**Driverless carrier for rack-to-picker halls**

**Who and why**
- Warehouse operators want racks brought to the picker, so that nobody walks the aisles.
- The product is a low driverless robot that drives under a rack, lifts it, carries it and turns it to show any face.

**Volume**
- 200 a year.

**Load and motion**
- Payload 500 kg. Centre of gravity up to 1 m above the floor, and up to 100 mm off the robot's centre in any direction.
- At least 1.4 m/s laden, with starts and stops at 1 m/s².
- Raise a rack in 5 s and turn it a quarter in 3 s, without limit on turns.
- The rack must be able to stand still while the robot turns beneath it.

**What it must fit**
- Racks 1.25 m square, underside 325 mm above the floor, legs 1,150 mm clear each way. Carried legs must hang at least 20 mm off the floor.
- Code labels on the floor and under the middle of each rack. Both must be readable from the same spot.
- Charging docks: two poles, one 82 mm above the other, and two signal contacts side by side, 56 mm apart. All are centred 138 mm above the floor.

**Duty and environment**
- 48 V, 8 hours' running.
- Ten years on two shifts: about 600,000 racks.
- Dry indoor halls. Floors have humps and hollows of 8 mm.
- Robot mass at most 180 kg.

**Safety**
- People share the hall. ISO 3691-4 applies.
- Emergency stops within reach at both ends.
- A load must stay up when power fails.

**Design reasoning**

**1. What the brief asks in numbers**

- The height is boxed in from both sides. Lowered, the robot must pass under 325 mm; raised, it must reach 345 mm.
- The lift carries 500 kg plus about 36 kg that rises with it: 536 × 9.81 = 5.3 kN.
- At an estimated 150 kg for the robot, 1 m/s² laden takes 650 N at the floor.
- A load 100 mm off centre puts 500 × 9.81 × 0.1 = 490 N m on the table.

**2. Drive wheels at the middle, under the table's axis**

Two driven wheels, 580 mm apart, stand level with the table's centre. The robot then spins about the rack's own axis, and the table counter-turns to hold the rack still. The swept circle is 1,043 mm over the nose's safety edge. An axle 300 mm further back would sweep at least 2 × (495 + 300) = 1,590 mm and hit the legs.

**3. Rockers keep the wheels gripping**

- Rigid wheels among four castors would hang free in an 8 mm hollow.
- Sprung wheels need 650 / 0.35 = 1,860 N of down-force at a friction of 0.35. The empty robot weighs only 1,470 N, so the springs would lift it off its castors.
- So each drive wheel shares a rocker with a rear castor. The pin lies 205 mm behind the wheel and 165 mm ahead of the castor's swivel. The wheel takes about 165/370 = 45% of the pin's load, whatever the payload; the share shifts a little as the castor swivels. Laden, that is about 1 kN a tyre.
- An 8 mm hump under both wheels turns the rockers 1.6° against the frame. With a hollow on each side of it, the rockers tilt 16/370 one way and the frame about 7/515 the other: 3.3°, or 3.4° as the castors swivel. The rockers have 3.5° each way, and the carrier's heel and toe meet the base plate there.
- The frame can rear about the pins. With the load 100 mm aft it rights itself with 500 × 9.81 × 0.105 = 515 N m, against 500 × 0.94 × 1 = 470 N m on a 1 m/s² start. The frame's own weight adds to that margin.

**4. Wheel drives**

Each 750 W servo has a 20:1 right-angle gearbox and gives 44 N m rated. On 200 mm wheels the pair pushes with 880 N, or 880/650 = 1.35 m/s². 3,000 rpm / 20 gives 1.57 m/s. The gearbox's own taper bearings carry the wheel.

**5. Two screws leave the centre open**

- Both cameras must look along the table's axis, so a central screw is out.
- A scissor with 300 mm arms lying 50 mm high would need 5.3 / tan 9.6° = 31 kN of thrust.
- Two 20 × 5 ball screws stand 96 mm to either side. One 200 W servo with a 10:1 gearhead turns both through two belts, 24 to 40 teeth: 3,000 / 10 × 24/40 × 5 mm = 900 mm/min, or 15 mm/s. It is rated for 9 kN.
- With the load 100 mm sideways, one screw takes nearly all 5.3 kN; it is rated at 15.2 kN.
- Four 25 mm rods in dry bushes take the fore-and-aft moment. Each nut's tube bears on the platform through a rubber pad, so the nut finds its own line.
- The motor's brake has to hold the load without power.

**6. The turntable rides on the lift**

- A four-point slewing ring of 170 mm bore takes weight and tilt in 35 mm of height and keeps the sight line.
- A 20-tooth pinion drives its 120 teeth from a 200 W servo with a 50:1 gearhead: 170 N m at the table.
- A 1.25 m square rack of 500 kg has about 130 kg m². It gains 170/130 = 1.3 rad/s², so a quarter turn at 60°/s takes about 2.3 s.
- The disc carries no wiring, so it needs no slip ring.

**7. The height, layer by layer**

Ground clearance 18, base plate 8, lift base 18, columns 151, collars 24, platform 19, ring 35, disc 16 and pad 4 make 293 mm. The stroke is 60 mm between switches, with 1 mm to a hard stop at each end.

**8. Frame and weight**

- The chassis is S235 plate: a 7.94 mm base with two ribs 74 mm high, cross ribs, castor bridges and pin cheeks. A centred load bends it with 4.9 kN × 205 × 310/515 = 605 N m. The two ribs alone hold that at 42 MPa, or 72 MPa in one of them with the load 100 mm sideways, against a yield of 235 MPa.
- Disc, platform and lift base are 6061. In steel they would add about 33 kg and pass the mass limit.

**9. People, stops and supply**

- A laser scanner looks out of the nose. In a stop with the load 100 mm forward the drive wheels bear about 1.3 kN, so a friction of 0.35 holds 0.35 × 1,300 / 650 = 0.7 m/s². Stops are therefore ramped at 0.65 m/s². From 1.57 m/s that takes 1.90 m, response 0.24 m and margin 0.15 m: 2.29 m. The longest field is 2.3 m; the 1.62 m that a 1 m/s² ramp asks would be too short. With a rack up, the field has to start at the rack's edge, 0.215 m ahead of the scanner: 2.52 m of the scanner's 3 m. The model doesn't say so yet.
- A safety controller reads scanner, edge, two stop buttons and both wheel encoders.
- If the ramp fails, the brakes absorb 0.5 × 650 × 1.57² / 2 = 400 J each; they are good for 500 J.
- The 48 V, 30 Ah battery gives 1,440 Wh, or 180 W on average over 8 hours.

**How the pieces are made, at 200 a year**

- Frame, rockers, brackets: laser-cut plate, bent or welded. Tabs and slots place the main chassis plates. Pin bores are reamed after welding, which would pull them out of line.
- Lift base, platform, motor stool: milled, with the seats that must agree cut in one set-up.
- Disc: routed from plate.
- Columns, collars, housings, hubs, pins: turned.
- Pinion: hobbed, teeth hardened.
- Shell and nose band: 5 mm ABS sheet bent hot. They curve one way only, so they need forms and no mould.
- Cover: vacuum-formed ABS, since it curves both ways.
- Tyres, button cups, belt hood: moulded, with draft.
- Pinion guard, cable cleats and clips: printed in nylon powder.
- Bought: gearmotors, castors, screws, belts, bearings, slewing ring, battery, drives, controllers, scanner, cameras, buttons.

**Cables**

Power and signal leads run in cleats on the ribs. Slack loops reach the rockers, which swing 3.5°, and the platform, which rises 62 mm.

**Assembly and service**

1. Weld and coat the chassis; fit the front castors.
2. Build the lift on its base on the bench, bed it on the chassis in epoxy and tension the belts.
3. Lower in each finished rocker and push its pin through from outside. Add the dust guards.
4. Fit the charging stand, drives and power units.
5. Add rods and platform, run the stroke, then tighten. Add slewing ring, pinion and upper camera.
6. Fit shell, charging plate, battery and electronics deck.
7. Fit the cover, then disc and pad. Service starts by taking these off again.

**Check against the brief**

- Payload 500 kg: met by the lift's rating, 9 kN against 5.3 kN, or an estimated 7.2 kN with the load 100 mm aft. Missed by the front castors: with the load 100 mm forward the front pair takes 4.9 × 305/515 = 2.9 kN of it, and a twisted floor can put nearly all of that on one, which is rated at 250 kg, or 2.5 kN. The frame's share adds about 0.45 kN, and a stop at 1 m/s² adds 500 × 0.94/0.515 = 0.9 kN. Castors for about 4.3 kN have still to be found that fit the 100 mm height and the base plate's wells.
- Speed: met going forward, 1.57 m/s. Reverse is held to 0.3 m/s, since the scanner looks out of the nose. Safety is missed for people behind: they need a second scanner, in the tail. Room there is tight, so its place, and its view past battery and charging plate, have yet to be worked out.
- Starts at 1 m/s²: the torque cap below leaves 780 − 650 = 130 N for rolling resistance, or 2% of the weight, and the drag has to be measured against that. Grip to be tested: with the load 100 mm forward the drive wheels bear about 1.8 kN, which asks 650/1,800 = 0.36. Stops at 1 m/s²: missed for want of grip. With the load 100 mm forward they leave the drive wheels about 1.2 kN and ask a friction of about 0.54, more than the 0.35 assumed in section 3, so stops are ramped at 0.65 m/s² and the scanner's fields are long enough for that if they start at the rack's edge. The tyres need a compound that surely grips above 0.54, and a trial has to find it.
- Lift time: met, 4 s plus ramps against 5 s. Quarter turn: met, about 2.3 s against 3 s.
- Under the rack: met, 31 mm clear with the lift at its lower switch. Legs raised: met on a level floor, 29 mm against 20 mm. With the robot in an 8 mm hollow and a hump under a leg, 29 − 16 = 13 mm is a miss: the lift needs 7 mm more stroke, unless the buyer, who has to be asked, counts from a level floor.
- Turning between the legs: met, 1,043 mm of 1,150 mm.
- Rack still while the robot turns, and both labels read from one spot: met by the common, open axis.
- Dock: met, poles 82 mm and contacts 56 mm apart, centred at 138 mm.
- Mass: 150 kg estimated, to be weighed. The pieces as drawn add up to nearer 160 kg, under the 180 kg limit; that shifts the laden sums by less than 2%.
- 8 hours: to be tested against the 180 W average.
- Floor: rocker travel met as drawn, also where a hump lies between two hollows. That asks up to 3.4° of the rockers, twice a lone hump's; they have 3.5°, and 2° would fall 1.4° short. The last 0.1° is only 0.16 mm at the heel, less than welding holds, so heel and toe have to be fitted to the base plate after welding. The toe also catches a rearing frame, whose tail then sinks to 18 − 262 × tan 3.5° = 2 mm above a level floor, and the rack's rear legs to 29 − 420 × tan 3.5° = 3 mm. On a hump both would touch, so the torque cap below has to keep the frame from rearing. The frame still stands on four points, two pins and two front castors, so a twisted floor can unload one corner and bring a rocker to its stop. Grip there is to be tested.
- 600,000 racks: to be tested. The weld of the rear castor's seat is the weak spot. With 5 mm fillets on a 9.53 mm seat it would last an estimated 950,000 centred racks, but only 580,000 if every one lay 100 mm aft. A load 100 mm off toward the seat's own corner strains it 381/410 × (1 + 71/255) = 1.2 times as hard as that. So the seat is 15.88 mm thick and its fillets are 7 mm. The fillets alone bring the estimate to 580,000 × (1.4/1.2)³ = 920,000 with every load off toward that corner. Reckoned from the centred estimate, the same cube gives only 950,000 × (1.4 × 310/381 / 1.28)³ = 670,000, so the margin over 600,000 may be thin. A twisted floor loads one corner more: that has to be worked out before release, with a longer weld if the life falls below 600,000, and then tested.
- ISO 3691-4: to be assessed. Stop buttons at both ends: met in the open, though the front one is only 78 mm above the floor; under a rack they lie about 150 mm inside its edge, which counts as missed until reach there is tested. If a hand can't get to them, people in the hall need a radio stop as well.
- Load held without power: the brake has to hold 5,300 × 0.005/(2π) × 24/40 / 10 = 0.25 N m at the motor, whose rated torque is 0.64 N m. The brake's own torque isn't given yet and must be had from its maker.
- Peak wheel torque could give up to 2,200/650 = 3.4 m/s² and, where the floor grips well, rear the frame, so the drives keep to their ramps, and the controller caps their torque by the weight on the lift, which the lift motor's current shows. Rated torque suits only a full rack: its 1.35 m/s² stays below the 1.56 that rears it with the load 100 mm aft, but a 200 kg rack would get 880/350 = 2.5 m/s² and could rear. The cap is 1.2 N at the floor per kilogram of robot and load: 1.2 × 650 = 780 N with a full rack, 1.2 × 350 = 420 N with that one. A load 100 mm aft drags on the rods and reads up to 7.2/5.3 = 1.36 times too heavy, so the cap never passes 780 N. The worst case is then a rack of about 360 kg, which gets 780/510 = 1.53 m/s². The frame's own weight counts for more there and lifts the limit from 1.56 to about 1.7.
- Still missing from the model that follows, and holding up its release: stronger front castors, the second scanner, a proven tyre compound, scanner fields that start at the rack's edge, the lift brake's torque, the seat weld's life on a twisted floor, the longer stroke unless the buyer counts from a level floor and, if the test of reach asks for it, a radio stop.

design.py (build123d, millimetres) builds the pieces and their assembly, and ends with product, the parts list, where each made piece names the folder of its shop programs. Its other words: bodies: what moves as one, the first standing still; joins: how the copies of a body hold; joints: a tree, each at 0 in the pose drawn; stops: copies that meet at the end of a range; couples: gears, screws, belts and cables; rolls: how it runs on the floor; cables: drawn only; order: each copy with the way it comes from, and how far; show: about six seconds of the product at work; along: threaded on before the wire is fixed; in_place: wound, tied or threaded where it sits; carries: the load of its use; yearly: how many are made in a year; spec: the ratings, loads, sizes and flows of such a product; drives: what moves each axis; tools: tool points with their payload; unit: two parts of one bought reducer or screw. Part 1 of 4:

FILE: design.py
"""Low-profile lifting AGV, 500 kg. x points forward, the charging plate is at the tail, the floor is z = 0."""

import functools
import math
from collections import namedtuple

from build123d import *


# Stock plate and sheet
SHEET, PANEL, BRACKET, DECK_T, PLATE, THICK, SLAB = 1.9, 3.04, 4.76, 6.35, 7.94, 9.53, 15.88
PITCH = {3: 0.5, 4: 0.7, 5: 0.8, 6: 1, 8: 1.25, 10: 1.5}
CLEAR = {3: 3.4, 4: 4.5, 5: 5.5, 6: 6.6, 8: 9, 10: 11}
SINK = 2.24  # head of an ISO 10642 screw, in diameters
COUNTERBORE = {5: (10, 5.5), 6: (11, 6.5), 8: (15, 8.5)}
WASHER = {6: (6.4, 12, 1.6), 8: (8.4, 16, 1.6)}  # ISO 7089
LARGE_WASHER = {5: (5.3, 15, 1.2), 6: (6.4, 18, 1.6)}  # ISO 7093
THICK_WASHER = (6.4, 17, 3)  # DIN 7349, over a wide hole
SLIP = 0.03  # off a spigot or pin that slides into its bore
EDGE_BREAK = 0.5  # chamfer on the large plates' edges that a hand meets, and lead-in for their dowels

# White shell. s runs along the middle of its sheet, from the middle of the tail
LENGTH, WIDTH, CORNER = 950, 670, 215
SKIRT_Z, SHELL_T = 22, 5
FLAT_X, FLAT_Y = LENGTH / 2 - CORNER, WIDTH / 2 - CORNER
BEND_R = CORNER - SHELL_T / 2
QUARTER = BEND_R * math.pi / 2
HALF_GIRTH = 2 * (FLAT_Y + QUARTER + FLAT_X)
JOINT_S, JOINT_GAP, NOSE_Z = 1200, 0.4, 120  # joint between shell and nose band
SEAM = [(0, 226, 0), (45, 226, 250), (150, 244, 500), (850, 257, 130), (1035, NOSE_Z, 40), (JOINT_S, NOSE_Z, 0)]  # s, z, radius
SLIT_X, SLIT_Z, SLIT = 142, 236, (40, 7)
SPLICE_T, SPLICE_W, SPLICE_Z = 3, 70, (30, 110)
LUG, LUG_HOLE, FLOAT_HOLE = (40, 22, 18), 13, 7  # bonded blocks that hold the shell; the wide hole takes up the plastic's tolerance and growth
LUG_X, LUG_Y = 235, 100
REST, REST_Y = (40, 12, 10), 45  # bonded blocks under both ends of the cover

# Chassis
BASE_Z, BASE_IN = 26, 8
NOTCH_W, NOTCH_Y, NOTCH_R, NOTCH_CORNER = 180, 258, 20, 2
SIGHT_D, LOCK_HOLE_D = 100, 40
RIB_Y, RIB_ENDS, RIB_TAB, RIB_TABS = 135, (-265, 392), (40, 6), (-180, 0, 200)
SLING_D, SLING_X, SLING_Z = 22, (-243, 238), 78  # holes in the ribs for a hoist's shackles
# The frame pitches about the rockers' pins. Under 500 kg whose centre is 1 m high, its front castors stay down to 2.6 m/s2, and to 1.56 if the load lies 100 aft:
# the ramps ask 1.0, rated torque gives 1.34 and the brakes 1.46. Past that the rockers' toes meet their stops, with the tail 2 off the floor, and it stands on the rear castors.
PIVOT_X, PIVOT_Z, ROCK = -205, 60, 3.5  # the wheels follow humps and hollows of 8, even side by side. Laden, each tyre bears 1 kN and each castor 1 to 1.3
CROSS_X, CROSS_H, CROSS_TABS, OUTRIGGER_TIP = (-215, 265), 54, (-70, 70), 18
REAR_X, REAR_Y, FRONT_X, FRONT_Y, CASTOR_H, CASTOR_WELL = -370, 196, 310, 212, 100, 128
CASTOR_D, CASTOR_W, CASTOR_TRAIL, CASTOR_PLATE, CASTOR_T, CASTOR_HOLES = 65, 36, 24, 95, 5, 72
BRIDGE_W, BRIDGE_Y, BRIDGE_R = 110, 290, 10
TIE_Y, TIE_PITCH = 153, 60  # tapped holes in the bridges, for the deck
BRIDGE_Z, BRIDGE_LEG = CASTOR_H + PLATE, BRIDGE_Y - FRONT_Y - PLATE / 2

# Drive units: a rocker on each side joins the wheel and the rear castor
WHEEL_D, WHEEL_W, TRACK, HUB_D = 200, 50, 580, 184
AXLE_Z = WHEEL_D / 2
WEB, RIM_GROOVE, RIM_GROOVES = (7, 23), (5, 2.5), (10, 25, 40)
WHEEL_PILOT, WHEEL_BOLTS, LIGHT_D, LIGHT_CIRCLE = 32, 52, 24, 112
CARRIER_Y, MOTOR_TILT = 255, 15
HUB_FACE = TRACK / 2 - WHEEL_W / 2 + WEB[0] - CARRIER_Y + THICK
GEARBOX_D, GEARBOX_L, GEARBOX_PILOT, GEARBOX_BOLTS, MOTOR_IN = 116, 97, 78, 98, 48
HEEL, TOE = (-295, -265), (10, 60)  # the carrier's flats, which meet the base plate
SEAT, SEAT_T, SEAT_OUT, SEAT_CORNER, SEAT_LAP = (104, 120), SLAB, 10, 28, 80  # the rear castor's plate; its corner clears the shell, and the carrier's tail laps it
TONGUE_L, TONGUE_TIP = 80, 10  # the plate tapers on along the carrier's inner face, and hands it the castor's twist over a long weld
BOSS_D, BOSS_SPIGOT, BOSS_ENDS = 42, 36, (-44, 16)  # from the carrier's outer face; the load of wheel and castor falls between its bushes
PIN_D, PIN_L, PIN_TAP, PIN_PLAY = 20, 84, 18, 0.5
PIN_FIT = PIN_D - 0.04  # f7
PIVOT_BUSH, BUSH_FLANGE = (PIN_D, 23, 21.5), (30, 1.5)
CHEEK_W, CHEEK_TOP, CHEEK_TAB, KEEPER_HOLES = 58, 22, (30, 6), (38, -16)
CHEEKS = BOSS_ENDS[0] - BUSH_FLANGE[1] - PIN_PLAY - THICK, BOSS_ENDS[1] + BUSH_FLANGE[1] + PIN_PLAY  # their inner faces
PIN_END, OUTRIGGER_L = CHEEKS[1] + THICK, CARRIER_Y + CHEEKS[0] - RIB_Y - PLATE
GUARD_X, GUARD_W, GUARD_TOP, GUARD_FOOT, GUARD_HOLES = 125, 56, 230, 162, (302, 32)
PILLAR_X, PILLAR_Y, PILLAR_D, PILLAR_L, PILLAR_TAP = 70, 274, 20, 30, 14
PILLAR_SPIGOT, COVER_HOLE, COVER_CUSHION = (10, 4.5), 12, (10.2, 18, 1.5)  # the screw draws up on the spigot; only a rubber washer, squeezed by a fifth, presses the cover

# Planetary gearheads on 200 W servos; keys to DIN 6885
Head = namedtuple("Head", "size corner long pilot screw tap shaft neck shoulder shaft_l end_tap key key_l key_z keyway")
LIFT_HEAD = Head(size=60, corner=8, long=58, pilot=50, screw=5, tap=11, shaft=14, neck=17, shoulder=5, shaft_l=35, end_tap=13, key=5, key_l=20, key_z=21, keyway=2.3)
TURN_HEAD = Head(size=80, corner=39.5, long=92, pilot=60, screw=6, tap=14, shaft=20, neck=25, shoulder=4, shaft_l=40, end_tap=16, key=6, key_l=28, key_z=22, keyway=2.8)
HEAD_BOLTS, PILOT_H, SERVO_SQUARE, SERVO_L = 70, 3, 60, 101

# Lift: two screws astride the table's axis, each with a belt of its own
STROKE, OVERRUN = 60, 1  # between the two switches; from each of them to its hard stop
LIFT_RANGE = STROKE + 2 * OVERRUN
SCREW_Y, SCREW_D, LEAD, JOURNAL_D = 96, 20, 5, 15
BED_ENDS, BED_Y, BED_T, BED_R, BED_HOLES = (-110, 252), 128, 18, 12, ((-95, 50), (62, 116), (200, 112))  # the lift's own machined base
BED_Z = BASE_Z + BED_T
COLUMN_X, COLUMN_Y, COLUMN_D, COLUMN_L, COLUMN_BOLTS, FOOT_BOLTS, SPIGOT = (-75, 142), 98, 60, 151, 45, 48, (36, 4)
ROD_D, ROD_L, ROD_SEAT, ROD_HOLE, COLLAR_L, COLLAR_LIP = 25, 190, 22, 28, 24, 21
ROD_FIT = ROD_D - 0.05  # pressed: in an emergency stop each collar passes up to 350 N m into its rod
COLLAR_TAP, FOOT_TAP, TUBE_TAP = 12, 16, 14
GUIDE_BUSH, RELIEF_D, RELIEF_L = (ROD_D, 28, 25), 30, 46
COLLAR_Z = BED_Z + COLUMN_L
PLATFORM_Z, PLATFORM_T = COLLAR_Z + COLLAR_L, 19
PLATFORM_OUTLINE, PLATFORM_R, PLATFORM_FLATS = [(170, 128), (-110, 128), (-221, 50)], 18, 124
BEARING_D, BEARING_W, SHOULDER_D, SHOULDER_W, BEARING_IN = 35, 11, 30, 4, 3  # 7202 B
BEARING_SEAT = BEARING_D - 0.02  # N7
HOUSING_D, HOUSING_SPIGOT, HOUSING_BOLTS = 72, 46, 58
HOUSING_L = BEARING_IN + 2 * BEARING_W + SHOULDER_W
PULLEY_Z, PULLEY_L, PULLEY_HUB, PULLEY_W, PULLEY_FLANGE, BELT_IN = BASE_Z + HOUSING_L, 41, 26, 17, 1.5, 11
BELT_PITCH, BELT_W, BELT_TEETH, PULLEY_TEETH = 5, 15, 123, (40, 24)  # HTD 5M
PULLEY_R = [n * BELT_PITCH / math.tau for n in PULLEY_TEETH]
BELT_FREE = BELT_PITCH * BELT_TEETH - math.pi * sum(PULLEY_R)
BELT_C = (BELT_FREE + math.sqrt(BELT_FREE**2 - 8 * (PULLEY_R[0] - PULLEY_R[1]) ** 2)) / 4
BELT_LEAN, BELT_SPREAD = math.asin((PULLEY_R[0] - PULLEY_R[1]) / BELT_C), math.asin(SCREW_Y / BELT_C)
BELT_RUN, MOTOR_X = BELT_C * math.cos(BELT_LEAN), BELT_C * math.cos(BELT_SPREAD)
FIRST_TOOTH = (BELT_RUN + PULLEY_R[1] * (math.pi / 2 + BELT_SPREAD - BELT_LEAN)) % BELT_PITCH
THREAD_Z, LOCK_NUT = PULLEY_Z + PULLEY_L, (25, 8)
BELT_Z = PULLEY_Z + BELT_IN, THREAD_Z - BELT_IN
NUT_Z, NUT_D, NUT_L, NUT_FLANGE, NUT_BOLTS = 111, 36, 41, (58, 44, 10), 47  # DIN 69051 nut, 20 x 5
NUT_ANGLES = (0, 45, 135, 180, 225, 315)
THREAD_L = NUT_Z + NUT_L + LIFT_RANGE - THREAD_Z
NUT_PAD, PAD_FITTED = (62, 32, 5), 4.5  # rubber between nut tube and platform: the nut finds its own line, and the screws share the load
TUBE_D, TUBE_L = 58, PLATFORM_Z - PAD_FITTED - NUT_Z
LINK_D, LINK_L, LINK_HEAD, LINK_THREAD, LINK_SINK = 8, 16, (13, 5.5), (6, 11), 15  # ISO 7379 shoulder screws: two astride each ball screw keep its tube from turning, and pull on its axis
STOP_WASHER, STOP_TAP, STOP_ROOM = (30, DECK_T, 6), 16, (34, 3)  # diameter, thickness, screw; the two bear the lift's peak force
STOOL_ENDS, STOOL_Y, STOOL_H, STOOL_ROOF, STOOL_ROOM = (-38, 44), 66, 58, 6, (32, 47, 10)  # the room's front, half width and corner
STOOL_HOLES, STOOL_HOLE, DRAW_Z = (58, 113), 11, 68  # it slides under its washers, and a screw draws the belts tight
MOTOR_Z = BED_Z + STOOL_H
MOTOR_PULLEY_Z, PULLEY_WASHER = MOTOR_Z - LIFT_HEAD.shoulder - PULLEY_L, (5.5, 18, 2)  # ISO 7094
PULLEY_SINK = PULLEY_L - LIFT_HEAD.shaft_l + LIFT_HEAD.shoulder - 0.5  # the washer clamps the pulley to the shaft's shoulder
HOOD_R, HOOD_T, HOOD_H, HOOD_DRAFT, HOOD_HOLE, HOOD_EARS = (38.5, 26), 2, 55, 0.6, 64, ((-30, 58), (108, 0))  # over the belts
HOOD_FILLET, HOOD_GAP, HOOD_LEAN = HOOD_T / 2, 2, 4  # inside corners; the open end stands off the stool, and leans where cavity and core shut on each other
EAR, EAR_T = 13, 4
SENSOR_D, SENSOR_L, SENSOR_NUT, SENSOR_GAP = 12, 50, 6, 2
FLAG_Y, FLAG_W, FLAG_L, FLAG_FOOT, FLAG_HOLES, SHEET_R, BRACKET_R = 118, 26, 84, 26, (14, 102), 2, 6
LIMIT_X, LIMIT_W, LIMIT_SET, LIMIT_SCREWS = 70, 30, 6, (64, 88)
LIMIT_Y = RIB_Y + PLATE + PANEL
LIMIT_Z = [PLATFORM_Z - FLAG_L + OVERRUN + z for z in (0, STROKE)]  # where the flag's lower edge passes the switches

# Turntable
RING_Z, RING_H, RING_STEP = PLATFORM_Z + PLATFORM_T, 35, 5
RING_BORE, RACE_D, RING_HUB, INNER_BOLTS, OUTER_BOLTS, RING_SINK = 170, 223, 280, 194, 250, 9
MODULE, RING_TEETH, PINION_TEETH, RING_FACE, BACKLASH = 2.5, 120, 20, 24, 0.12
PINION_X = -MODULE * (RING_TEETH + PINION_TEETH) / 2
PINION_HUB, PINION_FACE, PINION_HOLE, TURN_POCKET = (36, 15), 22, 44, 6
END_WASHER = 36, BRACKET, TURN_HEAD.screw  # diameter, thickness, screw
NIP_R, NIP_T, NIP_H, NIP_GAP, NIP_EARS = 35, 4, 33, 3, 100  # guard round the pinion
PINION_BORE, TURN_Z = TURN_HEAD.shaft + 0.02, PLATFORM_Z + TURN_POCKET
PINION_Z = TURN_Z + TURN_HEAD.shoulder
DOWEL_D, DOWEL_L, DOWEL_ANGLES = 8, 20, (157.5, 112.5)  # a pair is pressed into the inner ring, a pair into the outer
PLATFORM_DOWEL, DISC_DOWEL = DOWEL_D + SLIP, DOWEL_D + 0.1  # the first of each pair locates in a hole
DOWEL_SLOT = DOWEL_D + 1.5, DOWEL_D + 0.1  # the second clocks in a radial slot, which takes up the scatter of their distance
ZERO_R, ZERO_ANGLE = 132, 198
DISC_Z, DISC_D, DISC_BORE, RECESS_D, RECESS_DEEP, DISC_TURN = RING_Z + RING_H, 594, 210, 300, 5, 24
DISC_EDGE, PAD_T, PAD_SCREWS, PAD_HOLE = 1, 4, 560, 7
HEIGHT = DISC_Z + SLAB + PAD_T
ARM_ANGLE, ARM_W, ARM_R, ARM_DROP, ARM_HOLES = 22.5, 30, 76, 72, (97, 16)
ARM_Z, ARM_END = RING_Z + RING_H - RING_STEP, 102.5
CAMERA, LAMP, CAMERA_HOLES = (46, 36), (70, 14), 30
HAT_W, HAT_X, HAT_H, HAT_FOOT, HAT_HOLES = 40, 58, 96, 80, (144, 24)

# Red cover; its heights count from the tips beside the window
COVER_Z, COVER_H, COVER_T, COVER_IN, COVER_DRAFT = 112, 172, 3.3, 5.7, 1
CROWN_X, CROWN_REAR, CROWN_FRONT, BEVEL, CREASE = 140, 4000, 2800, 18, 13
WELL_D, WELL_EDGE, WELL_FOOT, OPENING_D = 598, 9, 5, 510  # well under the disc
WELL_H = GUARD_TOP + PILLAR_L + COVER_T - COVER_Z
LIP_D, LIP_H, LIP_W, DRAIN_D, DRAIN_CIRCLE = 520, 5, 11, 8, 560  # a lip round the opening; the gutter drains onto the dust guards
HEM_H, BROW_H = 106, 92
HEM = [(-LENGTH / 2, HEM_H, 0), (160, HEM_H, 20), (300, 0, 0), (342, 0, 0), (266, BROW_H, 8), (LENGTH / 2, BROW_H, 0)]  # x, z, radius
WINDOW_T, WINDOW_X = 3, 240
WINDOW_IN = COVER_IN + COVER_T + HEM_H * math.tan(math.radians(COVER_DRAFT)) + 0.05
SCAN_S, SCAN_Z, SCAN_R = 1125, 172, 12  # a notch under the cover's brow lets the scanner's beam out

# Charging plate and buttons
CHARGE, CHARGE_Z, CHARGE_R = (152, 138, 15), 138, 3
BAR, BAR_R, BAR_PITCH, BAR_SUNK, BAR_SCREWS, BAR_SINK = (138, 38, 8), 6, 82, 6, 104, (8, 5)
CONTACT_D, CONTACT_T, CONTACT_SUNK, CONTACT_PITCH, CONTACT_STUD, CONTACT_EDGE, PRY_D = 26, 5, 4, 56, 19, 0.6, 8
GROOVE, GROOVE_PITCH, CHARGE_SCREWS = (3.175, 1.5), 35, 128
STAND_TOP, STAND_FOOT, STAND_HOLES = 205, 40, (30, 100)
BAR_WINDOW, CONTACT_WINDOW, WINDOW_H = 124, 100, 28  # in the stand, 8 clear of all that is live
STAND_X = CHARGE[2] - LENGTH / 2
BUTTON_S, BUTTON_Z, CUP_D, CUP_DEEP, CUP_T, CUP_FLANGE, BUTTON_HOLE = 150, 179, 58, 36, 3, 74, 22.3
CUP_DRAFT, CUP_R, CUP_BOND = 1, 1.5, 0.1
NOSE_CUP_Z = 78  # two more cups in the nose's corners: a second stop on the left, the isolator on the right
PANEL_X, PANEL_Z, PANEL_OPENING, PANEL_LAP, PANEL_T = 180, 130, (94, 34), 9, 3  # sunk in the left side, out of the robot's path and the scanner's field
BUTTON_PITCH, START_D, RING_NUT_Z = 30, 19, 2  # its buttons: power, start and brake release
ISOLATOR, ISOLATOR_STUDS, KNOB_AT, KNOB_H, KNOB_SQUARE = (44, 30), 24, 7, 11, (8, 8, 7)  # the battery's main switch; its knob lies 18 under the nose's face
SQUARE_TOP = CUP_T + KNOB_AT + KNOB_SQUARE[2]
EDGE_S, EDGE_Z, EDGE, EDGE_LEAD = 1210, 35, (20, 24), (-62, 6)  # safety edge round the nose, and the hole for its lead
NUT_M6, RING_T, RING_L = 5.2, 1, 18
SLEEVE, SLEEVE_HOLE, SPRING_WASHER = (6.4, 12, 15), 12.5, (6.1, 11.8, 1.6)  # bar, sleeve and ring are clamped metal to metal
RING_AT = -BAR_SUNK - SLEEVE[2]

# Electrics
BATTERY, BATTERY_X = (190, 230, 205), -321
BATTERY_FEET = [(-60, -80), (-60, 80), (60, -55), (60, 55)]  # it seats one way round only
MAT_T, FOOT_HOLE = 3, 12.5
BATTERY_Z = BASE_Z + MAT_T
BATTERY_TOP = BATTERY_Z + BATTERY[2]
STRAP_X, STRAP_W, STRAP_FOOT, STRAP_HOLES, STRAP_POST = -310, 76, 134, (60, 254), 30
STRAP_Z = BASE_Z + STRAP_POST
CUSHION, CUSHION_FITTED = (70, 200, 3), 2.5
DECK, DECK_X, DECK_POST = (170, 330), 355, 10
DECK_Z = BRIDGE_Z + DECK_POST + DECK_T
DRIVE, DRIVE_X, DRIVE_Y, DRIVE_HOLES, DRIVE_SOCKETS = (130, 34, 100), 160, (172, 214), 144, (-55, -33, -11, 11, 33, 55)
FOOT_T = 3
LANE, LANES = RIB_Y + PLATE / 2, ((105, 6), (113, 5), (121, 7), (130, 7), (139, 6), (148, 7))  # the cables over a rib: height, diameter
CLEAT, CLEAT_LEG, CLEAT_X, CLEAT_Z = (16, 14, 55), (4, 20), (-195, -70, LIMIT_X, 175), LIMIT_SCREWS[1]
CLIP, CLIP_Z, CLIP_LANES = (16, 9, 38), 176, ((186, 6), (167, 6), (159, 4))  # on the front columns: the cameras' and the zero switch's leads
CLIP_TAP, CLIP_FOOT = 9.5, 154
FUSE_AT, FUSE_HOLES = (325, -95), 76
CONTACTOR_AT, CONTACTOR_HOLES = (385, -50), 60
BLOCK_AT, TERMINAL_HOLES = (310, 10), 106
CONVERTER_AT, CONVERTER_HOLES = (388, 75), 96
SCANNER_X, SCANNER_HOLES = 410, 44
SPEAKER_X, SPEAKER_D, SPEAKER_HOLES = 320, 44, 44
CONTROLLER_AT, CONTROLLER, CONTROLLER_HOLES = (355, 88), (120, 84, 38), (90, 94)
SAFETY_AT, SAFETY, SAFETY_HOLES = (392, -96), (84, 76, 32), 98
BOARD_AT, BOARD, BOARD_HOLES, BOARD_POST = (308, -92), (64, 96, 1.6), (54, 86), 10
BOARD_Z = DECK_Z + BOARD_POST
PLUGS = {"supply": (26, 28), "safety": (26, -6), "drives": (4, -42), "battery": (-26, -22), "zero": (-26, 24), "controller": (-13, 42), "low": (3, 42), "high": (16, 42)}
PLUG_H = 7

UP, DOWN = (Align.CENTER, Align.CENTER, Align.MIN), (Align.CENTER, Align.CENTER, Align.MAX)
CUT = Mode.SUBTRACT


def polar(r, angle):
    return r * math.cos(math.radians(angle)), r * math.sin(math.radians(angle))


def ring(d, count, start=0, at=(0, 0)):
    return [(at[0] + x, at[1] + y) for x, y in (polar(d / 2, start + k * 360 / count) for k in range(count))]


def grid(dx, dy, at=(0, 0)):
    """The corners of a rectangle, the right side (-y) first; two points if dx or dy is 0."""
    return [(at[0] + x, at[1] + y) for y in sorted({-dy / 2, dy / 2}) for x in sorted({-dx / 2, dx / 2})]


def on(points, z, flip=False):
    """Places on the level z; flipped ones look down."""
    return [Location((x, y, z), (180 * flip, 0, 0)) for x, y in points]


def on_wall(s, z, inward=0):
    """The plane that touches the shell's right side at s; its z points out."""
    rear, front = (min(max(s - start, 0), QUARTER) for start in (FLAT_Y, FLAT_Y + QUARTER + 2 * FLAT_X))
    x = min(max(s - FLAT_Y - QUARTER, 0), 2 * FLAT_X) - FLAT_X
    y = max(s - HALF_GIRTH + FLAT_Y, 0) - min(s, FLAT_Y)
    a = (rear + front) / BEND_R
    out = Vector(-math.cos(a), -math.sin(a), 0)
    return Plane(Vector(x, y, z) + out * (CORNER - inward), x_dir=(math.sin(a), -math.cos(a), 0), z_dir=out)


# Hole patterns that two pieces share
CASTORS = [(x, side * y) for side in (-1, 1) for x, y in ((REAR_X, REAR_Y), (FRONT_X, FRONT_Y))]
REAR_CASTORS, FRONT_CASTORS = CASTORS[::2], CASTORS[1::2]
COLUMNS = [(x, side * COLUMN_Y) for side in (-1, 1) for x in COLUMN_X]
SPINDLES = grid(0, 2 * SCREW_Y)
PILLARS = grid(2 * PILLAR_X, 2 * PILLAR_Y)
DRAINS = grid(0, DRAIN_CIRCLE)
GUARD_SCREWS = [p for at in grid(0, TRACK) for p in grid(*GUARD_HOLES, at)]
KEEPER_SCREWS = grid(KEEPER_HOLES[0], 0, (0, KEEPER_HOLES[1]))
BED_SCREWS = [(x, side * y) for side in (-1, 1) for x, y in BED_HOLES]
COLUMN_SCREWS = [p for at in COLUMNS for p in ring(COLUMN_BOLTS, 4, 45, at)]
BASE_SCREWS = [p for at in COLUMNS for p in ring(FOOT_BOLTS, 4, 45, at)]
HOUSING_SCREWS = [p for at in SPINDLES for p in ring(HOUSING_BOLTS, 4, 45, at)]
STOOL_BORES = grid(*STOOL_HOLES, (sum(STOOL_ENDS) / 2, 0))
STOOL_SCREWS = [(MOTOR_X + x, y) for x, y in STOOL_BORES]
HOOD_SCREWS = [p for x, y in HOOD_EARS for p in grid(0, 2 * y, (x, 0))]
STAND_SCREWS = grid(0, STAND_HOLES[1], (STAND_X + STAND_HOLES[0], 0))
DRIVES = [(DRIVE_X, side * y) for side in (-1, 1) for y in DRIVE_Y]
UNIT_SCREWS = [p for at in DRIVES for p in grid(DRIVE_HOLES, 0, at)] + grid(FUSE_HOLES, 0, FUSE_AT) + grid(CONTACTOR_HOLES, 0, CONTACTOR_AT) + grid(0, TERMINAL_HOLES, BLOCK_AT) + grid(CONVERTER_HOLES, 0, CONVERTER_AT)
LUGS = [Location((x, y, BASE_Z), (0, 0, 180 * (y < 0))) for x, y in grid(2 * LUG_X, WIDTH - 2 * SHELL_T)] + [Location((x, y, BASE_Z), (0, 0, math.copysign(90, -x))) for x, y in grid(LENGTH - 2 * SHELL_T, 2 * LUG_Y)]
LUG_SCREWS = [tuple((at * Pos(0, -LUG_HOLE)).position)[:2] for at in LUGS]
BRIDGE_TIES = grid(TIE_PITCH, 0, (0, TIE_Y - FRONT_Y))
DECK_POSTS, STRAP_SCREWS = grid(TIE_PITCH, 2 * TIE_Y, (FRONT_X, 0)), grid(*STRAP_HOLES, (STRAP_X, 0))
GEARBOX_SCREWS = ring(GEARBOX_BOLTS, 8, 22.5)
NUT_SCREWS = [polar(NUT_BOLTS / 2, a) for a in NUT_ANGLES]
NIP_SCREWS = grid(0, NIP_EARS, (PINION_X, 0))
TUBE_LINKS = grid(NUT_BOLTS, 0)
TUBE_SCREWS = [p for at in SPINDLES for p in grid(NUT_BOLTS, 0, at)]
TURN_SCREWS = ring(HEAD_BOLTS, 4, 45, (PINION_X, 0))
FLAG_SCREWS = grid(FLAG_HOLES[0], 0, (LIMIT_X, FLAG_HOLES[1]))
ARM_SCREWS = grid(0, ARM_HOLES[1], (ARM_HOLES[0], 0))
RING_ARM_SCREWS = [tuple(Vector(p).rotate(Axis.Z, ARM_ANGLE))[:2] for p in ARM_SCREWS]
INNER_DOWELS, OUTER_DOWELS = ring(INNER_BOLTS, 2, DOWEL_ANGLES[0]), ring(OUTER_BOLTS, 2, DOWEL_ANGLES[1])
BAR_PLACES, CONTACT_PLACES = grid(0, BAR_PITCH), grid(CONTACT_PITCH, 0)
DECK_M4 = grid(*CONTROLLER_HOLES, CONTROLLER_AT) + grid(SPEAKER_HOLES, SPEAKER_HOLES, (SPEAKER_X, 0))
SCANNER_SCREWS = grid(SCANNER_HOLES, SCANNER_HOLES, (SCANNER_X, 0))
SAFETY_SCREWS = grid(0, SAFETY_HOLES, SAFETY_AT)
RIB_SCREWS = [(LIMIT_X, LIMIT_SCREWS[0])] + [(x, CLEAT_Z) for x in CLEAT_X]
PANEL_BUTTONS = [(k * BUTTON_PITCH, 0) for k in (1, 0, -1)]
BOARD_POSTS = grid(*BOARD_HOLES, BOARD_AT)


def tapped(d, deep):
    """A blind thread below each current location, with the tap drill three pitches deeper."""
    Cylinder(d / 2, deep, align=DOWN, mode=CUT)
    Cylinder(round(d - PITCH[d], 1) / 2, deep + 3 * PITCH[d], align=DOWN, mode=CUT)


def countersunk(d, deep):
    CounterSinkHole(CLEAR[d] / 2, SINK * d / 2, deep, 90)


def rounded(corners):
    """An outline through corners (u, v, radius)."""
    with BuildSketch() as outline:
        Polygon(*[c[:2] for c in corners], align=None)
        for u, v, r in corners:
            if r:
                fillet(outline.vertices().sort_by_distance((u, v))[0], r)
    return outline.sketch


def folded(middle, t, r):
    """The section of a sheet t thick, bent square with the inside radius r along a middle line."""
    ways = [(Vector(b) - Vector(a)).normalized() for a, b in zip(middle, middle[1:])]
    sides = []
    for side in (1, -1):
        corners = []
        for p, a, b in zip(middle, [Vector()] + ways, ways + [Vector()]):
            q, turn = Vector(p) + Vector(0, 0, side * t / 2).cross(a + b), round(a.cross(b).Z)
            corners.append((q.X, q.Y, abs(turn) * (r if turn == side else r + t)))
        sides.append(corners)
    return rounded(sides[1] + sides[0][::-1])


def hat(t, r, half, high, foot):
    """A hat section that stands on v = 0: legs at +-half, high to the underside of its crown."""
    right = [(half, high + t / 2), (half, t / 2), (foot, t / 2)]
    return [(-u, v) for u, v in right[::-1]] + right, t, r


def gear(teeth):
    """Involute spur teeth, 20 degrees, one of them on the x axis."""
    pitch = MODULE * teeth / 2
    base, root, tip = pitch * math.cos(math.radians(20)), pitch - 1.25 * MODULE, pitch + MODULE
    involute = lambda r: math.tan(a := math.acos(min(base / r, 1))) - a
    half = lambda r: math.degrees((math.pi * MODULE / 2 - BACKLASH) / (2 * pitch) + involute(pitch) - involute(r))
    low, edges = max(base, root), []
    for k in range(teeth):
        a = k * 360 / teeth
        rise, fall = ([polar(r, a + side * half(r)) for r in (low, (low + tip) / 2, tip)] for side in (-1, 1))
        edges += [Edge.make_three_point_arc(*rise), Edge.make_line(rise[-1], fall[-1]), Edge.make_three_point_arc(*fall[::-1])]
        floor = polar(root, a + half(root)), polar(root, a + 360 / teeth - half(root))
        edges.append(Edge.make_line(*floor))
        if root < base:
            edges += [Edge.make_line(fall[0], floor[0]), Edge.make_line(floor[1], polar(low, a + 360 / teeth - half(low)))]
    return Face(Wire(edges))


# ---------------------------------------------------------------- skin


def band(inward, thick, z0, z1):
    """A wall all round the robot, so far in from the shell's outside."""
    with BuildPart() as wall:
        with BuildSketch(Plane.XY.offset(z0)):
            RectangleRounded(LENGTH - 2 * inward, WIDTH - 2 * inward, CORNER - inward)
            RectangleRounded(LENGTH - 2 * (inward + thick), WIDTH - 2 * (inward + thick), CORNER - inward - thick, mode=CUT)
        extrude(amount=z1 - z0)
    return wall.part


def ahead_of(s):
    """All of the nose beyond s, bounded square to the wall."""
    a, b = on_wall(s, 0, 60).origin, on_wall(s, 0, -30).origin
    with BuildPart() as wedge:
        with BuildSketch():
            Polygon((a.X, a.Y), (b.X, b.Y), (LENGTH, b.Y), (LENGTH, -b.Y), (b.X, -b.Y), (a.X, -a.Y), align=None)
        extrude(amount=HEIGHT)
    return wedge.part


def shell_outline():
    """The shell laid flat, in s and z."""
    return rounded([(-JOINT_S, SKIRT_Z, 0), (JOINT_S, SKIRT_Z, 0), *SEAM[:0:-1], *[(-s, z, r) for s, z, r in SEAM[1:]]])


def cup_hole(s, z):
    """The hole for a cup in a corner's wall; it is round in the flat."""
    with BuildPart() as hole:
        for inward in (-5, 15):
            with BuildSketch(on_wall(s, z, inward)):
                Ellipse((CORNER - inward) * math.tan(CUP_D / 2 / BEND_R), CUP_D / 2)
        loft()
    return hole.part


PANEL_PLANE = Plane((PANEL_X, WIDTH / 2, PANEL_Z), x_dir=(-1, 0, 0), z_dir=(0, 1, 0))


def make_shell():
    flat, steps, sections = shell_outline().face(), 100, []
    for k in range(-1, steps + 2):  # the upper edge is square to the sheet all along
        s = k * JOINT_S / steps
        at = min(abs(s), JOINT_S - 1)
        z = max(v.Y for e in flat.intersect(Edge.make_line((at, 0), (at, HEIGHT))) for v in e.vertices())
        sections.append(Wire.make_polygon([on_wall(s, z).from_local_coords((0, v, w)) for v, w in ((0, 4), (0, -9), (HEIGHT - z, -9), (HEIGHT - z, 4))]))
    with BuildPart() as shell:
        add(band(0, SHELL_T, SKIRT_Z, DISC_Z))
        split(bisect_by=Plane.XZ)
        add([ahead_of(JOINT_S), Solid.make_loft(sections)], mode=CUT)
        with BuildSketch(Plane.XZ), Locations((SLIT_X, SLIT_Z)):
            SlotOverall(*SLIT)
        extrude(amount=WIDTH, mode=CUT)
        mirror(about=Plane.XZ)
        with BuildSketch(on_wall(0, CHARGE_Z)):
            RectangleRounded(CHARGE[0] + 1, CHARGE[1] + 1, CHARGE_R + 0.5)
        extrude(amount=-SHELL_T, mode=CUT)
        with BuildSketch(PANEL_PLANE):
            SlotOverall(*PANEL_OPENING)
        extrude(amount=-SHELL_T, mode=CUT)
        add(cup_hole(BUTTON_S, BUTTON_Z), mode=CUT)
    return shell.part


def make_nose_band():
    with BuildPart() as nose:
        add(band(0, SHELL_T, SKIRT_Z, NOSE_Z))
        add(ahead_of(JOINT_S + JOINT_GAP), mode=Mode.INTERSECT)
        right = cup_hole(HALF_GIRTH - BUTTON_S, NOSE_CUP_Z)
        add([right, right.mirror(Plane.XZ)], mode=CUT)
        with Locations(on_wall(HALF_GIRTH + EDGE_LEAD[0], EDGE_Z)):
            Hole(EDGE_LEAD[1] / 2, 2 * SHELL_T)
    return nose.part


def make_button_panel():  # bonded behind the shell, so its buttons lie 2 under the side's face
    with BuildPart() as panel:
        with BuildSketch():
            SlotOverall(*[size + 2 * PANEL_LAP for size in PANEL_OPENING])
            with Locations(*PANEL_BUTTONS):
                Circle(START_D / 2 + 0.2, mode=CUT)
        extrude(amount=-PANEL_T)
    return panel.part


def make_splice():  # bonded behind each joint of the shell; about the corner's centre
    with BuildPart() as splice:
        with BuildSketch(Plane.XZ), Locations((CORNER - SHELL_T, 0)):
            Rectangle(SPLICE_T, SPLICE_Z[1] - SPLICE_Z[0], align=(Align.MAX, Align.MIN))
        revolve(axis=Axis.Z, revolution_arc=math.degrees(SPLICE_W / BEND_R))
    return splice.part


def make_lug():
    with BuildPart() as lug:
        Box(*LUG, align=(Align.CENTER, Align.MAX, Align.MIN))
        with Locations((0, -LUG_HOLE)):
            Hole(FLOAT_HOLE / 2)
    return lug.part


def make_rest():
    with BuildPart() as rest:
        Box(*REST, align=(Align.CENTER, Align.MAX, Align.MAX))
    return rest.part


@functools.cache
def cover_body(wall, low):
    """The cover's outside, or with wall the room in it, from the height low up."""
    inward, top = COVER_IN + wall + low * math.tan(math.radians(COVER_DRAFT)), COVER_H + 10
    with BuildPart() as body:
        with BuildSketch(Plane.XY.offset(low)):
            RectangleRounded(LENGTH - 2 * inward, WIDTH - 2 * inward, CORNER - inward)
        extrude(amount=COVER_H + 5 - low, taper=COVER_DRAFT)
        with BuildSketch(Plane.XZ):  # the top falls toward both ends
            with BuildLine():
                Line((-CROWN_X, COVER_H - wall), (CROWN_X, COVER_H - wall))
                front = CenterArc((CROWN_X, COVER_H - CROWN_FRONT), CROWN_FRONT - wall, 90, -8)
                rear = CenterArc((-CROWN_X, COVER_H - CROWN_REAR), CROWN_REAR - wall, 90, 6)
                Polyline(front @ 1, ((front @ 1).X, top), ((rear @ 1).X, top), rear @ 1)
            make_face()
        extrude(amount=WIDTH, both=True, mode=CUT)
        crown = [e for f in body.faces() if f.normal_at().Z > 0.9 for e in f.edges()]
        chamfer([e for e in crown if sum(e.is_same(other) for other in crown) == 1], BEVEL - wall * (2 - math.sqrt(2)))
        fillet([e for e in body.edges(Select.LAST) if e.length > 2 * BEVEL], CREASE - wall)
        r, floor = WELL_D / 2 + wall, WELL_H - wall
        with BuildSketch(Plane.XZ):  # the well in which the disc lies
            lip = LIP_D / 2 - wall * math.tan(math.atan(LIP_H / LIP_W) / 2)
            add(rounded([(0, floor + LIP_H, 0), (lip, floor + LIP_H, 12 - wall), (lip + LIP_W, floor, 8 + wall), (r, floor, WELL_FOOT + wall), (r + 2, top, 0), (0, top, 0)]))
        revolve(axis=Axis.Z, mode=CUT)
        fillet([e for e in body.edges(Select.LAST) if min((e @ t).Z for t in (0, 0.5, 1)) > floor + LIP_H + wall + 2], WELL_EDGE - wall)
    return body.part


def below_hem():
    """What is trimmed off the cover's rim, seen from the side."""
    return rounded([(-LENGTH / 2, -20, 0), (LENGTH / 2, -20, 0), *HEM[::-1]])


def make_cover():
    with BuildPart() as cover:
        add(cover_body(0, -5))
        add(cover_body(COVER_T, -10), mode=CUT)
        with BuildSketch(Plane.XZ):
            add(below_hem())
        extrude(amount=WIDTH, both=True, mode=CUT)
        Hole(OPENING_D / 2)
        with Locations(*PILLARS):
            Hole(COVER_HOLE / 2)
        with Locations(*DRAINS):
            Hole(DRAIN_D / 2)
    return cover.part


def make_window():  # smoked
    sill = SCAN_Z - COVER_Z
    with BuildPart() as window:
        add(band(WINDOW_IN, WINDOW_T, 0, HEM_H))
        split(bisect_by=Plane.YZ.offset(WINDOW_X))
        with Locations((0, 0, sill)):
            add(ahead_of(SCAN_S), mode=CUT)
        fillet(window.edges().filter_by_position(Axis.Z, sill, sill + 1).filter_by(lambda e: e.length < 2 * WINDOW_T), SCAN_R)
    return window.part


def behind_corner(inward):
    """What lies so far behind the outside of a corner's wall, in a cup's frame."""
    return Location((0, 0, -CORNER), (90, 0, 0)) * Solid.make_cylinder(CORNER - inward, 4 * CUP_FLANGE, Plane.XY.offset(-2 * CUP_FLANGE))


def cup_body(wall):
    """The room in a cup, or with wall its outside."""
    with BuildPart() as body:
        with BuildSketch():
            Circle(CUP_D / 2 + wall)
        extrude(amount=-CUP_DEEP - wall, taper=CUP_DRAFT)
        fillet(body.edges().sort_by(Axis.Z)[0], CUP_R + wall)
    return body.part


def cup_blank():
    with BuildPart() as blank:
        Cylinder(CUP_FLANGE / 2, 3 * SHELL_T, align=DOWN)
        add(behind_corner(SHELL_T + CUP_T), mode=CUT)
        add(cup_body(CUP_T))
        add(behind_corner(SHELL_T + CUP_BOND), mode=Mode.INTERSECT)
    return blank.part


def make_button_cup():
    """z points out of the wall. It lies behind the shell, so the whole of the shell's hole is room for the fingers."""
    with BuildPart() as cup:
        add(cup_blank())
        add(cup_body(0), mode=CUT)
        Hole(BUTTON_HOLE / 2)
    return cup.part


def contact_pocket():
    with BuildSketch() as pocket:
        Circle(CONTACT_D / 2 + 0.2)
        SlotOverall(CONTACT_D + 5, PRY_D, rotation=90)
    return pocket.sketch


def make_charging_plate():
    with BuildPart() as plate:
        with BuildSketch():
            RectangleRounded(*CHARGE[:2], CHARGE_R)
        extrude(amount=-CHARGE[2])
        with BuildSketch(), Locations(*BAR_PLACES):
            RectangleRounded(BAR[0] + 0.4, BAR[1] + 0.4, BAR_R + 0.2)
        extrude(amount=-BAR_SUNK, mode=CUT)
        with BuildSketch(), Locations(*CONTACT_PLACES):
            add(contact_pocket())
        extrude(amount=-CONTACT_SUNK, mode=CUT)
        with Locations(*grid(0, GROOVE_PITCH)):  # creepage grooves between the poles
            Box(2 * CHARGE[0], *GROOVE, align=DOWN, mode=CUT)
        for points, d in ((BAR_PLACES, SLEEVE_HOLE), (CONTACT_PLACES, CLEAR[5]), (grid(BAR_SCREWS, BAR_PITCH), 4), (grid(CHARGE_SCREWS, 0), 5)):
            with Locations(*points):
                Hole(d / 2)
    return plate.part


def make_charging_bar():
    with BuildPart() as bar:
        with BuildSketch():
            RectangleRounded(*BAR[:2], BAR_R)
        extrude(amount=-BAR[2])
        countersunk(6, BAR[2])
        with Locations(*grid(BAR_SCREWS, 0)):
            CounterBoreHole(CLEAR[4] / 2, BAR_SINK[0] / 2, BAR_SINK[1], BAR[2])
    return bar.part


def make_signal_contact():
    with BuildPart() as contact:
        Cylinder(CONTACT_D / 2, CONTACT_T, align=UP)
        Cylinder(2.5, CONTACT_STUD, align=DOWN)  # M5
        chamfer(contact.edges().group_by(Axis.Z)[0] + contact.edges().group_by(Axis.Z)[-1], CONTACT_EDGE)
    return contact.part


STAND_SECTION = [(BRACKET / 2, STAND_TOP - BASE_Z), (BRACKET / 2, BRACKET / 2), (STAND_FOOT, BRACKET / 2)], BRACKET, BRACKET_R


def make_charging_stand():
    with BuildPart() as stand:
        with BuildSketch(Plane.XZ):
            add(folded(*STAND_SECTION))
        extrude(amount=CHARGE[0] / 2, both=True)
        with BuildSketch(Plane.YZ), Locations((0, CHARGE_Z - BASE_Z)):
            RectangleRounded(CONTACT_WINDOW, WINDOW_H, 6)
            with Locations(*BAR_PLACES):
                RectangleRounded(BAR_WINDOW, WINDOW_H, 6)
            with Locations(*grid(CHARGE_SCREWS, 0)):
                Circle(CLEAR[5] / 2)
        extrude(amount=BRACKET, mode=CUT)
        with Locations(*grid(0, STAND_HOLES[1], (STAND_HOLES[0], 0))):
            Hole(CLEAR[6] / 2)
    return stand.part


# ---------------------------------------------------------------- chassis


BASE_HOLES = [(CASTORS, CASTOR_WELL), ([(0, 0)], SIGHT_D), (SPINDLES, LOCK_HOLE_D), (COLUMNS + [(BATTERY_X + x, y) for x, y in BATTERY_FEET], FOOT_HOLE)]
RIB_SLOTS = [p for x in RIB_TABS for p in grid(0, 2 * RIB_Y + PLATE, (x, 0))]
CROSS_SLOTS = [(x, y) for x in CROSS_X for y in CROSS_TABS]


def base_outline():
    slots = [
        (RIB_SLOTS, RIB_TAB[0], PLATE),
        (CROSS_SLOTS + grid(0, 2 * (RIB_Y + PLATE) + OUTRIGGER_L, (PIVOT_X, 0)), PLATE, RIB_TAB[0]),
        ([p for y in CHEEKS for p in grid(0, 2 * (CARRIER_Y + y) + THICK, (PIVOT_X, 0))], CHEEK_TAB[0], THICK),
    ]
    with BuildSketch() as outline:
        RectangleRounded(LENGTH - 2 * BASE_IN, WIDTH - 2 * BASE_IN, CORNER - BASE_IN)
        with Locations(*grid(0, 2 * NOTCH_Y + 100)):
            RectangleRounded(NOTCH_W, 100, NOTCH_R, mode=CUT)
        fillet([outline.vertices().sort_by_distance(p)[0] for p in grid(NOTCH_W, WIDTH - 2 * BASE_IN)], NOTCH_CORNER)
        for points, d in BASE_HOLES:
            with Locations(*points):
                Circle(d / 2, mode=CUT)
        for points, long, wide in slots:
            with Locations(*points):
                Rectangle(long + 0.4, wide + 0.4, mode=CUT)
    return outline.sketch


BASE_THREADS = {8: BED_SCREWS, 6: STAND_SCREWS + GUARD_SCREWS, 5: UNIT_SCREWS + LUG_SCREWS + STRAP_SCREWS}


def make_base_plate():
    with BuildPart() as base:
        extrude(base_outline(), amount=PLATE, dir=(0, 0, -1))
        for d, points in BASE_THREADS.items():
            with Locations(*points):
                Hole(d / 2)
        chamfer(base.edges().group_by(Axis.Z)[0], EDGE_BREAK)
    return base.part


def rib_outline():
    high, (rear, front) = CASTOR_H - BASE_Z, RIB_ENDS
    with BuildSketch() as outline:
        add(rounded([(rear, 0, 0), (front, 0, 0), (front, 20, 5), (front - 20, high, 8), (rear, high, 10)]))
        with Locations(*[(x, 0) for x in RIB_TABS]):
            Rectangle(*RIB_TAB, align=(Align.CENTER, Align.MAX))
        with Locations(*[(x, SLING_Z - BASE_Z) for x in SLING_X]):
            Circle(SLING_D / 2, mode=CUT)
    return outline.sketch


def make_rib():
    with BuildPart() as rib:
        extrude(rib_outline(), amount=PLATE, dir=(0, 0, 1))
        with Locations(*[(x, z - BASE_Z) for x, z in RIB_SCREWS]):
            Hole(2.5)
    return rib.part


def make_cross_rib():  # from rib to rib; the belts' draw screw passes through the front one
    with BuildPart() as rib:
        with BuildSketch():
            Rectangle(2 * RIB_Y, CROSS_H, align=(Align.CENTER, Align.MIN))
            with Locations(*[(y, 0) for y in CROSS_TABS]):
                Rectangle(*RIB_TAB, align=(Align.CENTER, Align.MAX))
            with Locations((0, DRAW_Z - BASE_Z)):
                Circle(CLEAR[8] / 2, mode=CUT)
        extrude(amount=PLATE, dir=(0, 0, 1))
    return rib.part


def make_outrigger():  # it leads the inner cheek's load into the rib and the rear cross rib
    with BuildPart() as outrigger:
        with BuildSketch():
            add(rounded([(0, 0, 0), (OUTRIGGER_L, 0, 0), (OUTRIGGER_L, OUTRIGGER_TIP, 0), (15, CROSS_H, 10), (0, CROSS_H, 0)]))
            with Locations((OUTRIGGER_L / 2, 0)):
                Rectangle(*RIB_TAB, align=(Align.CENTER, Align.MAX))
        extrude(amount=PLATE / 2, both=True)
    return outrigger.part


def make_pivot_cheek():  # about the pin; each pair is reamed in line after welding
    foot = BASE_Z - PIVOT_Z
    right = [(CHEEK_W / 2, foot, 0), (CHEEK_W / 2, 0, 15), (12, CHEEK_TOP, 15)]
    with BuildPart() as cheek:
        with BuildSketch():
            add(rounded(right + [(-x, y, r) for x, y, r in right[::-1]]))
            with Locations((0, foot)):
                Rectangle(*CHEEK_TAB, align=(Align.CENTER, Align.MAX))
        extrude(amount=THICK, dir=(0, 0, 1))
        Hole(PIN_D / 2)
        with Locations(*KEEPER_SCREWS):
            Hole(3)
    return cheek.part


BRIDGE_SECTION = [(RIB_Y - FRONT_Y, PLATE / 2), (BRIDGE_LEG, PLATE / 2), (BRIDGE_LEG, BASE_Z - CASTOR_H)], PLATE, BRIDGE_R


def make_castor_bridge():
    with BuildPart() as bridge:
        with BuildSketch(Plane.YZ):
            add(folded(*BRIDGE_SECTION))
        extrude(amount=BRIDGE_W / 2, both=True)
        with Locations(*grid(CASTOR_HOLES, CASTOR_HOLES)):
            Hole(4)
        with Locations(*BRIDGE_TIES):
            Hole(2.5)
    return bridge.part


# ---------------------------------------------------------------- drive unit


def rocked(x, angle):
    """A corner of the carrier, about the axle, that lies on the base plate at x when the rocker has turned so far."""
    p = Vector(x - PIVOT_X, BASE_Z - PIVOT_Z).rotate(Axis.Z, angle)
    return p.X + PIVOT_X, p.Y + PIVOT_Z - AXLE_Z, 0


def carrier_outline():
    """The rocker, about the axle. Heel and toe are its stops; its tail lies on the castor's seat."""
    seat, step = CASTOR_H + SEAT_T - AXLE_Z, REAR_X + SEAT[0] / 2
    tail = step - SEAT_LAP
    back = [(66, 30, 20), (30, 64, 20), (-60, 64, 30), (PIVOT_X, 30, 60), (step, 46, 60), (tail, 34, 6)]
    return rounded([rocked(x, -ROCK) for x in HEEL] + [rocked(x, ROCK) for x in TOE] + back + [(tail, seat, 0), (step, seat, 0), (step, -20, 20)])


BOSS_AT = PIVOT_X, PIVOT_Z - AXLE_Z


def make_carrier():
    with BuildPart() as carrier:
        extrude(carrier_outline(), amount=THICK, dir=(0, 0, -1))
        for points, d in (([(0, 0)], GEARBOX_PILOT), (GEARBOX_SCREWS, CLEAR[8]), ([BOSS_AT], BOSS_SPIGOT)):
            with Locations(*points):
                Hole(d / 2)
    return carrier.part


def make_castor_seat():  # about the castor's axis; it is welded to the carrier all round, over and under the tongue, with fillets of 7
    front, inner, outer = SEAT[0] / 2, SEAT_OUT - SEAT[1] / 2, SEAT_OUT + SEAT[1] / 2
    tip, carrier = front + TONGUE_L, CARRIER_Y - THICK - REAR_Y
    free = [(front, outer), (SEAT_CORNER - front, outer), (-front, outer - SEAT_CORNER), (-front, inner), (front, inner), (tip, carrier - TONGUE_TIP)]
    with BuildPart() as seat:
        with BuildSketch():
            add(rounded([(x, y, 4) for x, y in free] + [(tip, carrier, 0), (front, carrier, 0)]))
        extrude(amount=SEAT_T)
        with Locations(*grid(CASTOR_HOLES, CASTOR_HOLES)):
            Hole(4)
    return seat.part


def make_pivot_boss():  # its shoulder lies on the carrier; reamed for the bushes after welding
    with BuildPart() as boss:
        Cylinder(BOSS_D / 2, BOSS_ENDS[1], align=UP)
        Cylinder((BOSS_SPIGOT - SLIP) / 2, -BOSS_ENDS[0], align=DOWN)
        Hole(PIVOT_BUSH[1] / 2)
        chamfer(boss.edges().group_by(Axis.Z)[0] + boss.edges().group_by(Axis.Z)[-1], 0.5)
    return boss.part


def make_pivot_pin():
    with BuildPart() as pin:
        Cylinder(PIN_FIT / 2, PIN_L, align=DOWN)
        chamfer(pin.edges().filter_by(GeomType.CIRCLE), 1)
        tapped(8, PIN_TAP)
    return pin.part


def make_pin_keeper():
    wide, low = KEEPER_HOLES[0] / 2 + 9, KEEPER_HOLES[1] - 9
    right = [(wide, low, 6), (wide, low + 14, 6), (9, 12, 8)]
    with BuildPart() as keeper:
        extrude(rounded(right + [(-x, y, r) for x, y, r in right[::-1]]), amount=BRACKET, dir=(0, 0, 1))
        Hole(CLEAR[8] / 2)
        with Locations(*KEEPER_SCREWS):
            Hole(CLEAR[6] / 2)
    return keeper.part


GUARD_SECTION = hat(BRACKET, 8, GUARD_X, GUARD_TOP - BASE_Z - BRACKET, GUARD_FOOT)


def make_dust_guard():  # it stands over the wheel and carries the cover
    with BuildPart() as guard:
        with BuildSketch(Plane.XZ):
            add(folded(*GUARD_SECTION))
        extrude(amount=GUARD_W / 2, both=True)
        with Locations(*grid(*GUARD_HOLES), *grid(2 * PILLAR_X, 0, (0, PILLAR_Y - TRACK / 2))):
            Hole(CLEAR[6] / 2)
    return guard.part

def make_cover_pillar():  # the cover lies on its shoulder and floats round its spigot
    with BuildPart() as pillar:
        Cylinder(PILLAR_D / 2, PILLAR_L, align=UP)
        with Locations((0, 0, PILLAR_L)):
            Cylinder(PILLAR_SPIGOT[0] / 2, PILLAR_SPIGOT[1], align=UP)
        chamfer(pillar.edges().group_by(Axis.Z)[0] + pillar.edges().group_by(Axis.Z)[-1], 0.5)
        Hole(2.5)
        with Locations((0, 0, PILLAR_L + PILLAR_SPIGOT[1]), *on([(0, 0)], 0, True)):
            Cylinder(3, PILLAR_TAP, align=DOWN, mode=CUT)  # M6
    return pillar.part


HUB_INSIDE = [(80, 0), (74, WEB[0]), (WHEEL_PILOT / 2 + 1, WEB[0]), (WHEEL_PILOT / 2, WEB[0] + 1)]  # r, z
HUB_OUTSIDE = [(82, WHEEL_W), (76, WEB[1]), (WHEEL_PILOT / 2, WEB[1])]


def rim_grooves():
    """They key the tyre sideways; a knurl on the lands between them keys it against creep."""
    with BuildSketch() as grooves, Locations(*[(HUB_D / 2, z) for z in RIM_GROOVES]):
        Rectangle(*RIM_GROOVE[::-1], align=(Align.MAX, Align.CENTER))
    return grooves.sketch


def hub_blank():
    with BuildPart() as blank:
        with BuildSketch(Plane.XZ):
            Polygon((HUB_D / 2, 0), (HUB_D / 2, WHEEL_W), *HUB_OUTSIDE, *HUB_INSIDE[::-1], align=None)
            add(rim_grooves(), mode=CUT)
        revolve(axis=Axis.Z)
    return blank.part


def make_wheel_hub():
    with BuildPart() as hub:
        add(hub_blank())
        for points, d in ((ring(WHEEL_BOLTS, 6), CLEAR[8]), (ring(LIGHT_CIRCLE, 6, 30), LIGHT_D)):
            with Locations(*points):
                Hole(d / 2)
    return hub.part


def make_tyre():
    with BuildPart() as tyre:
        with BuildSketch(Plane.XZ):
            with BuildLine():
                tread = ThreePointArc((WHEEL_D / 2 - 2, 0), (WHEEL_D / 2, WHEEL_W / 2), (WHEEL_D / 2 - 2, WHEEL_W))
                Polyline(tread @ 1, (HUB_D / 2, WHEEL_W), (HUB_D / 2, 0), tread @ 0)
            make_face()
            add(rim_grooves())
        revolve(axis=Axis.Z)
    return tyre.part


# ---------------------------------------------------------------- lift


def bed_outline():
    with BuildSketch() as outline, Locations((sum(BED_ENDS) / 2, 0)):
        RectangleRounded(BED_ENDS[1] - BED_ENDS[0], 2 * BED_Y, BED_R)
    return outline.sketch


BED_THREADS = {6: STOOL_SCREWS, 5: HOUSING_SCREWS + HOOD_SCREWS, 4: grid(*HAT_HOLES)}


def make_lift_base():  # its top and all six seats are cut in one set-up; it is bedded on the welded chassis with levelling epoxy
    with BuildPart() as bed:
        extrude(bed_outline(), amount=BED_T, dir=(0, 0, -1))
        with Locations(*COLUMNS):
            CounterBoreHole(ROD_HOLE / 2, SPIGOT[0] / 2, SPIGOT[1] + 1, BED_T)
        with Locations(*SPINDLES):
            Hole(HOUSING_SPIGOT / 2)
        chamfer(bed.edges().group_by(Axis.Z)[-1].filter_by(GeomType.CIRCLE).filter_by(lambda e: e.radius > BED_R + 1), 0.5)
        for d, points in ((SIGHT_D, [(0, 0)]), (CLEAR[8], BED_SCREWS), *BED_THREADS.items()):
            with Locations(*points):
                Hole(d / 2)
        with Locations(*on(BASE_SCREWS, -BED_T, True)):
            CounterBoreHole(CLEAR[6] / 2, COUNTERBORE[6][0] / 2, COUNTERBORE[6][1], BED_T)
    return bed.part


def make_guide_column():
    bore, relief, outer, spigot, low = GUIDE_BUSH[1] / 2, RELIEF_D / 2, COLUMN_D / 2, (SPIGOT[0] - SLIP) / 2, -SPIGOT[1]
    foot = [(relief, low), (spigot - 0.5, low), (spigot, low + 0.5), (spigot, 0), (outer - 0.5, 0), (outer, 0.5)]
    with BuildPart() as column:
        with BuildSketch(Plane.XZ):
            Polygon(*foot, (outer, COLUMN_L - 0.5), (outer - 0.5, COLUMN_L), (bore + 0.5, COLUMN_L), (bore, COLUMN_L - 0.5), (bore, RELIEF_L), (relief, RELIEF_L - 4), align=None)
        revolve(axis=Axis.Z)
        with Locations(*on(ring(FOOT_BOLTS, 4, 45), 0, True)):
            tapped(6, FOOT_TAP)
        with Locations(Location((0, -outer, CLIP_Z - BED_Z), (90, 0, 0))):
            tapped(5, CLIP_TAP)
    return column.part


def make_guide_rod():
    with BuildPart() as rod:
        Cylinder(ROD_D / 2, ROD_L, align=UP)
        chamfer(rod.edges().filter_by(GeomType.CIRCLE), 1)
    return rod.part


def make_rod_collar():
    with BuildPart() as collar:
        Cylinder(COLUMN_D / 2, COLLAR_L, align=UP)
        chamfer(collar.edges().group_by(Axis.Z)[-1], 0.5)
        Cylinder(ROD_FIT / 2, ROD_SEAT, align=UP, mode=CUT)
        chamfer(collar.edges().group_by(Axis.Z)[0], 0.5)
        Hole(COLLAR_LIP / 2)
        with Locations(*on(ring(COLUMN_BOLTS, 4, 45), COLLAR_L)):
            tapped(8, COLLAR_TAP)
    return collar.part
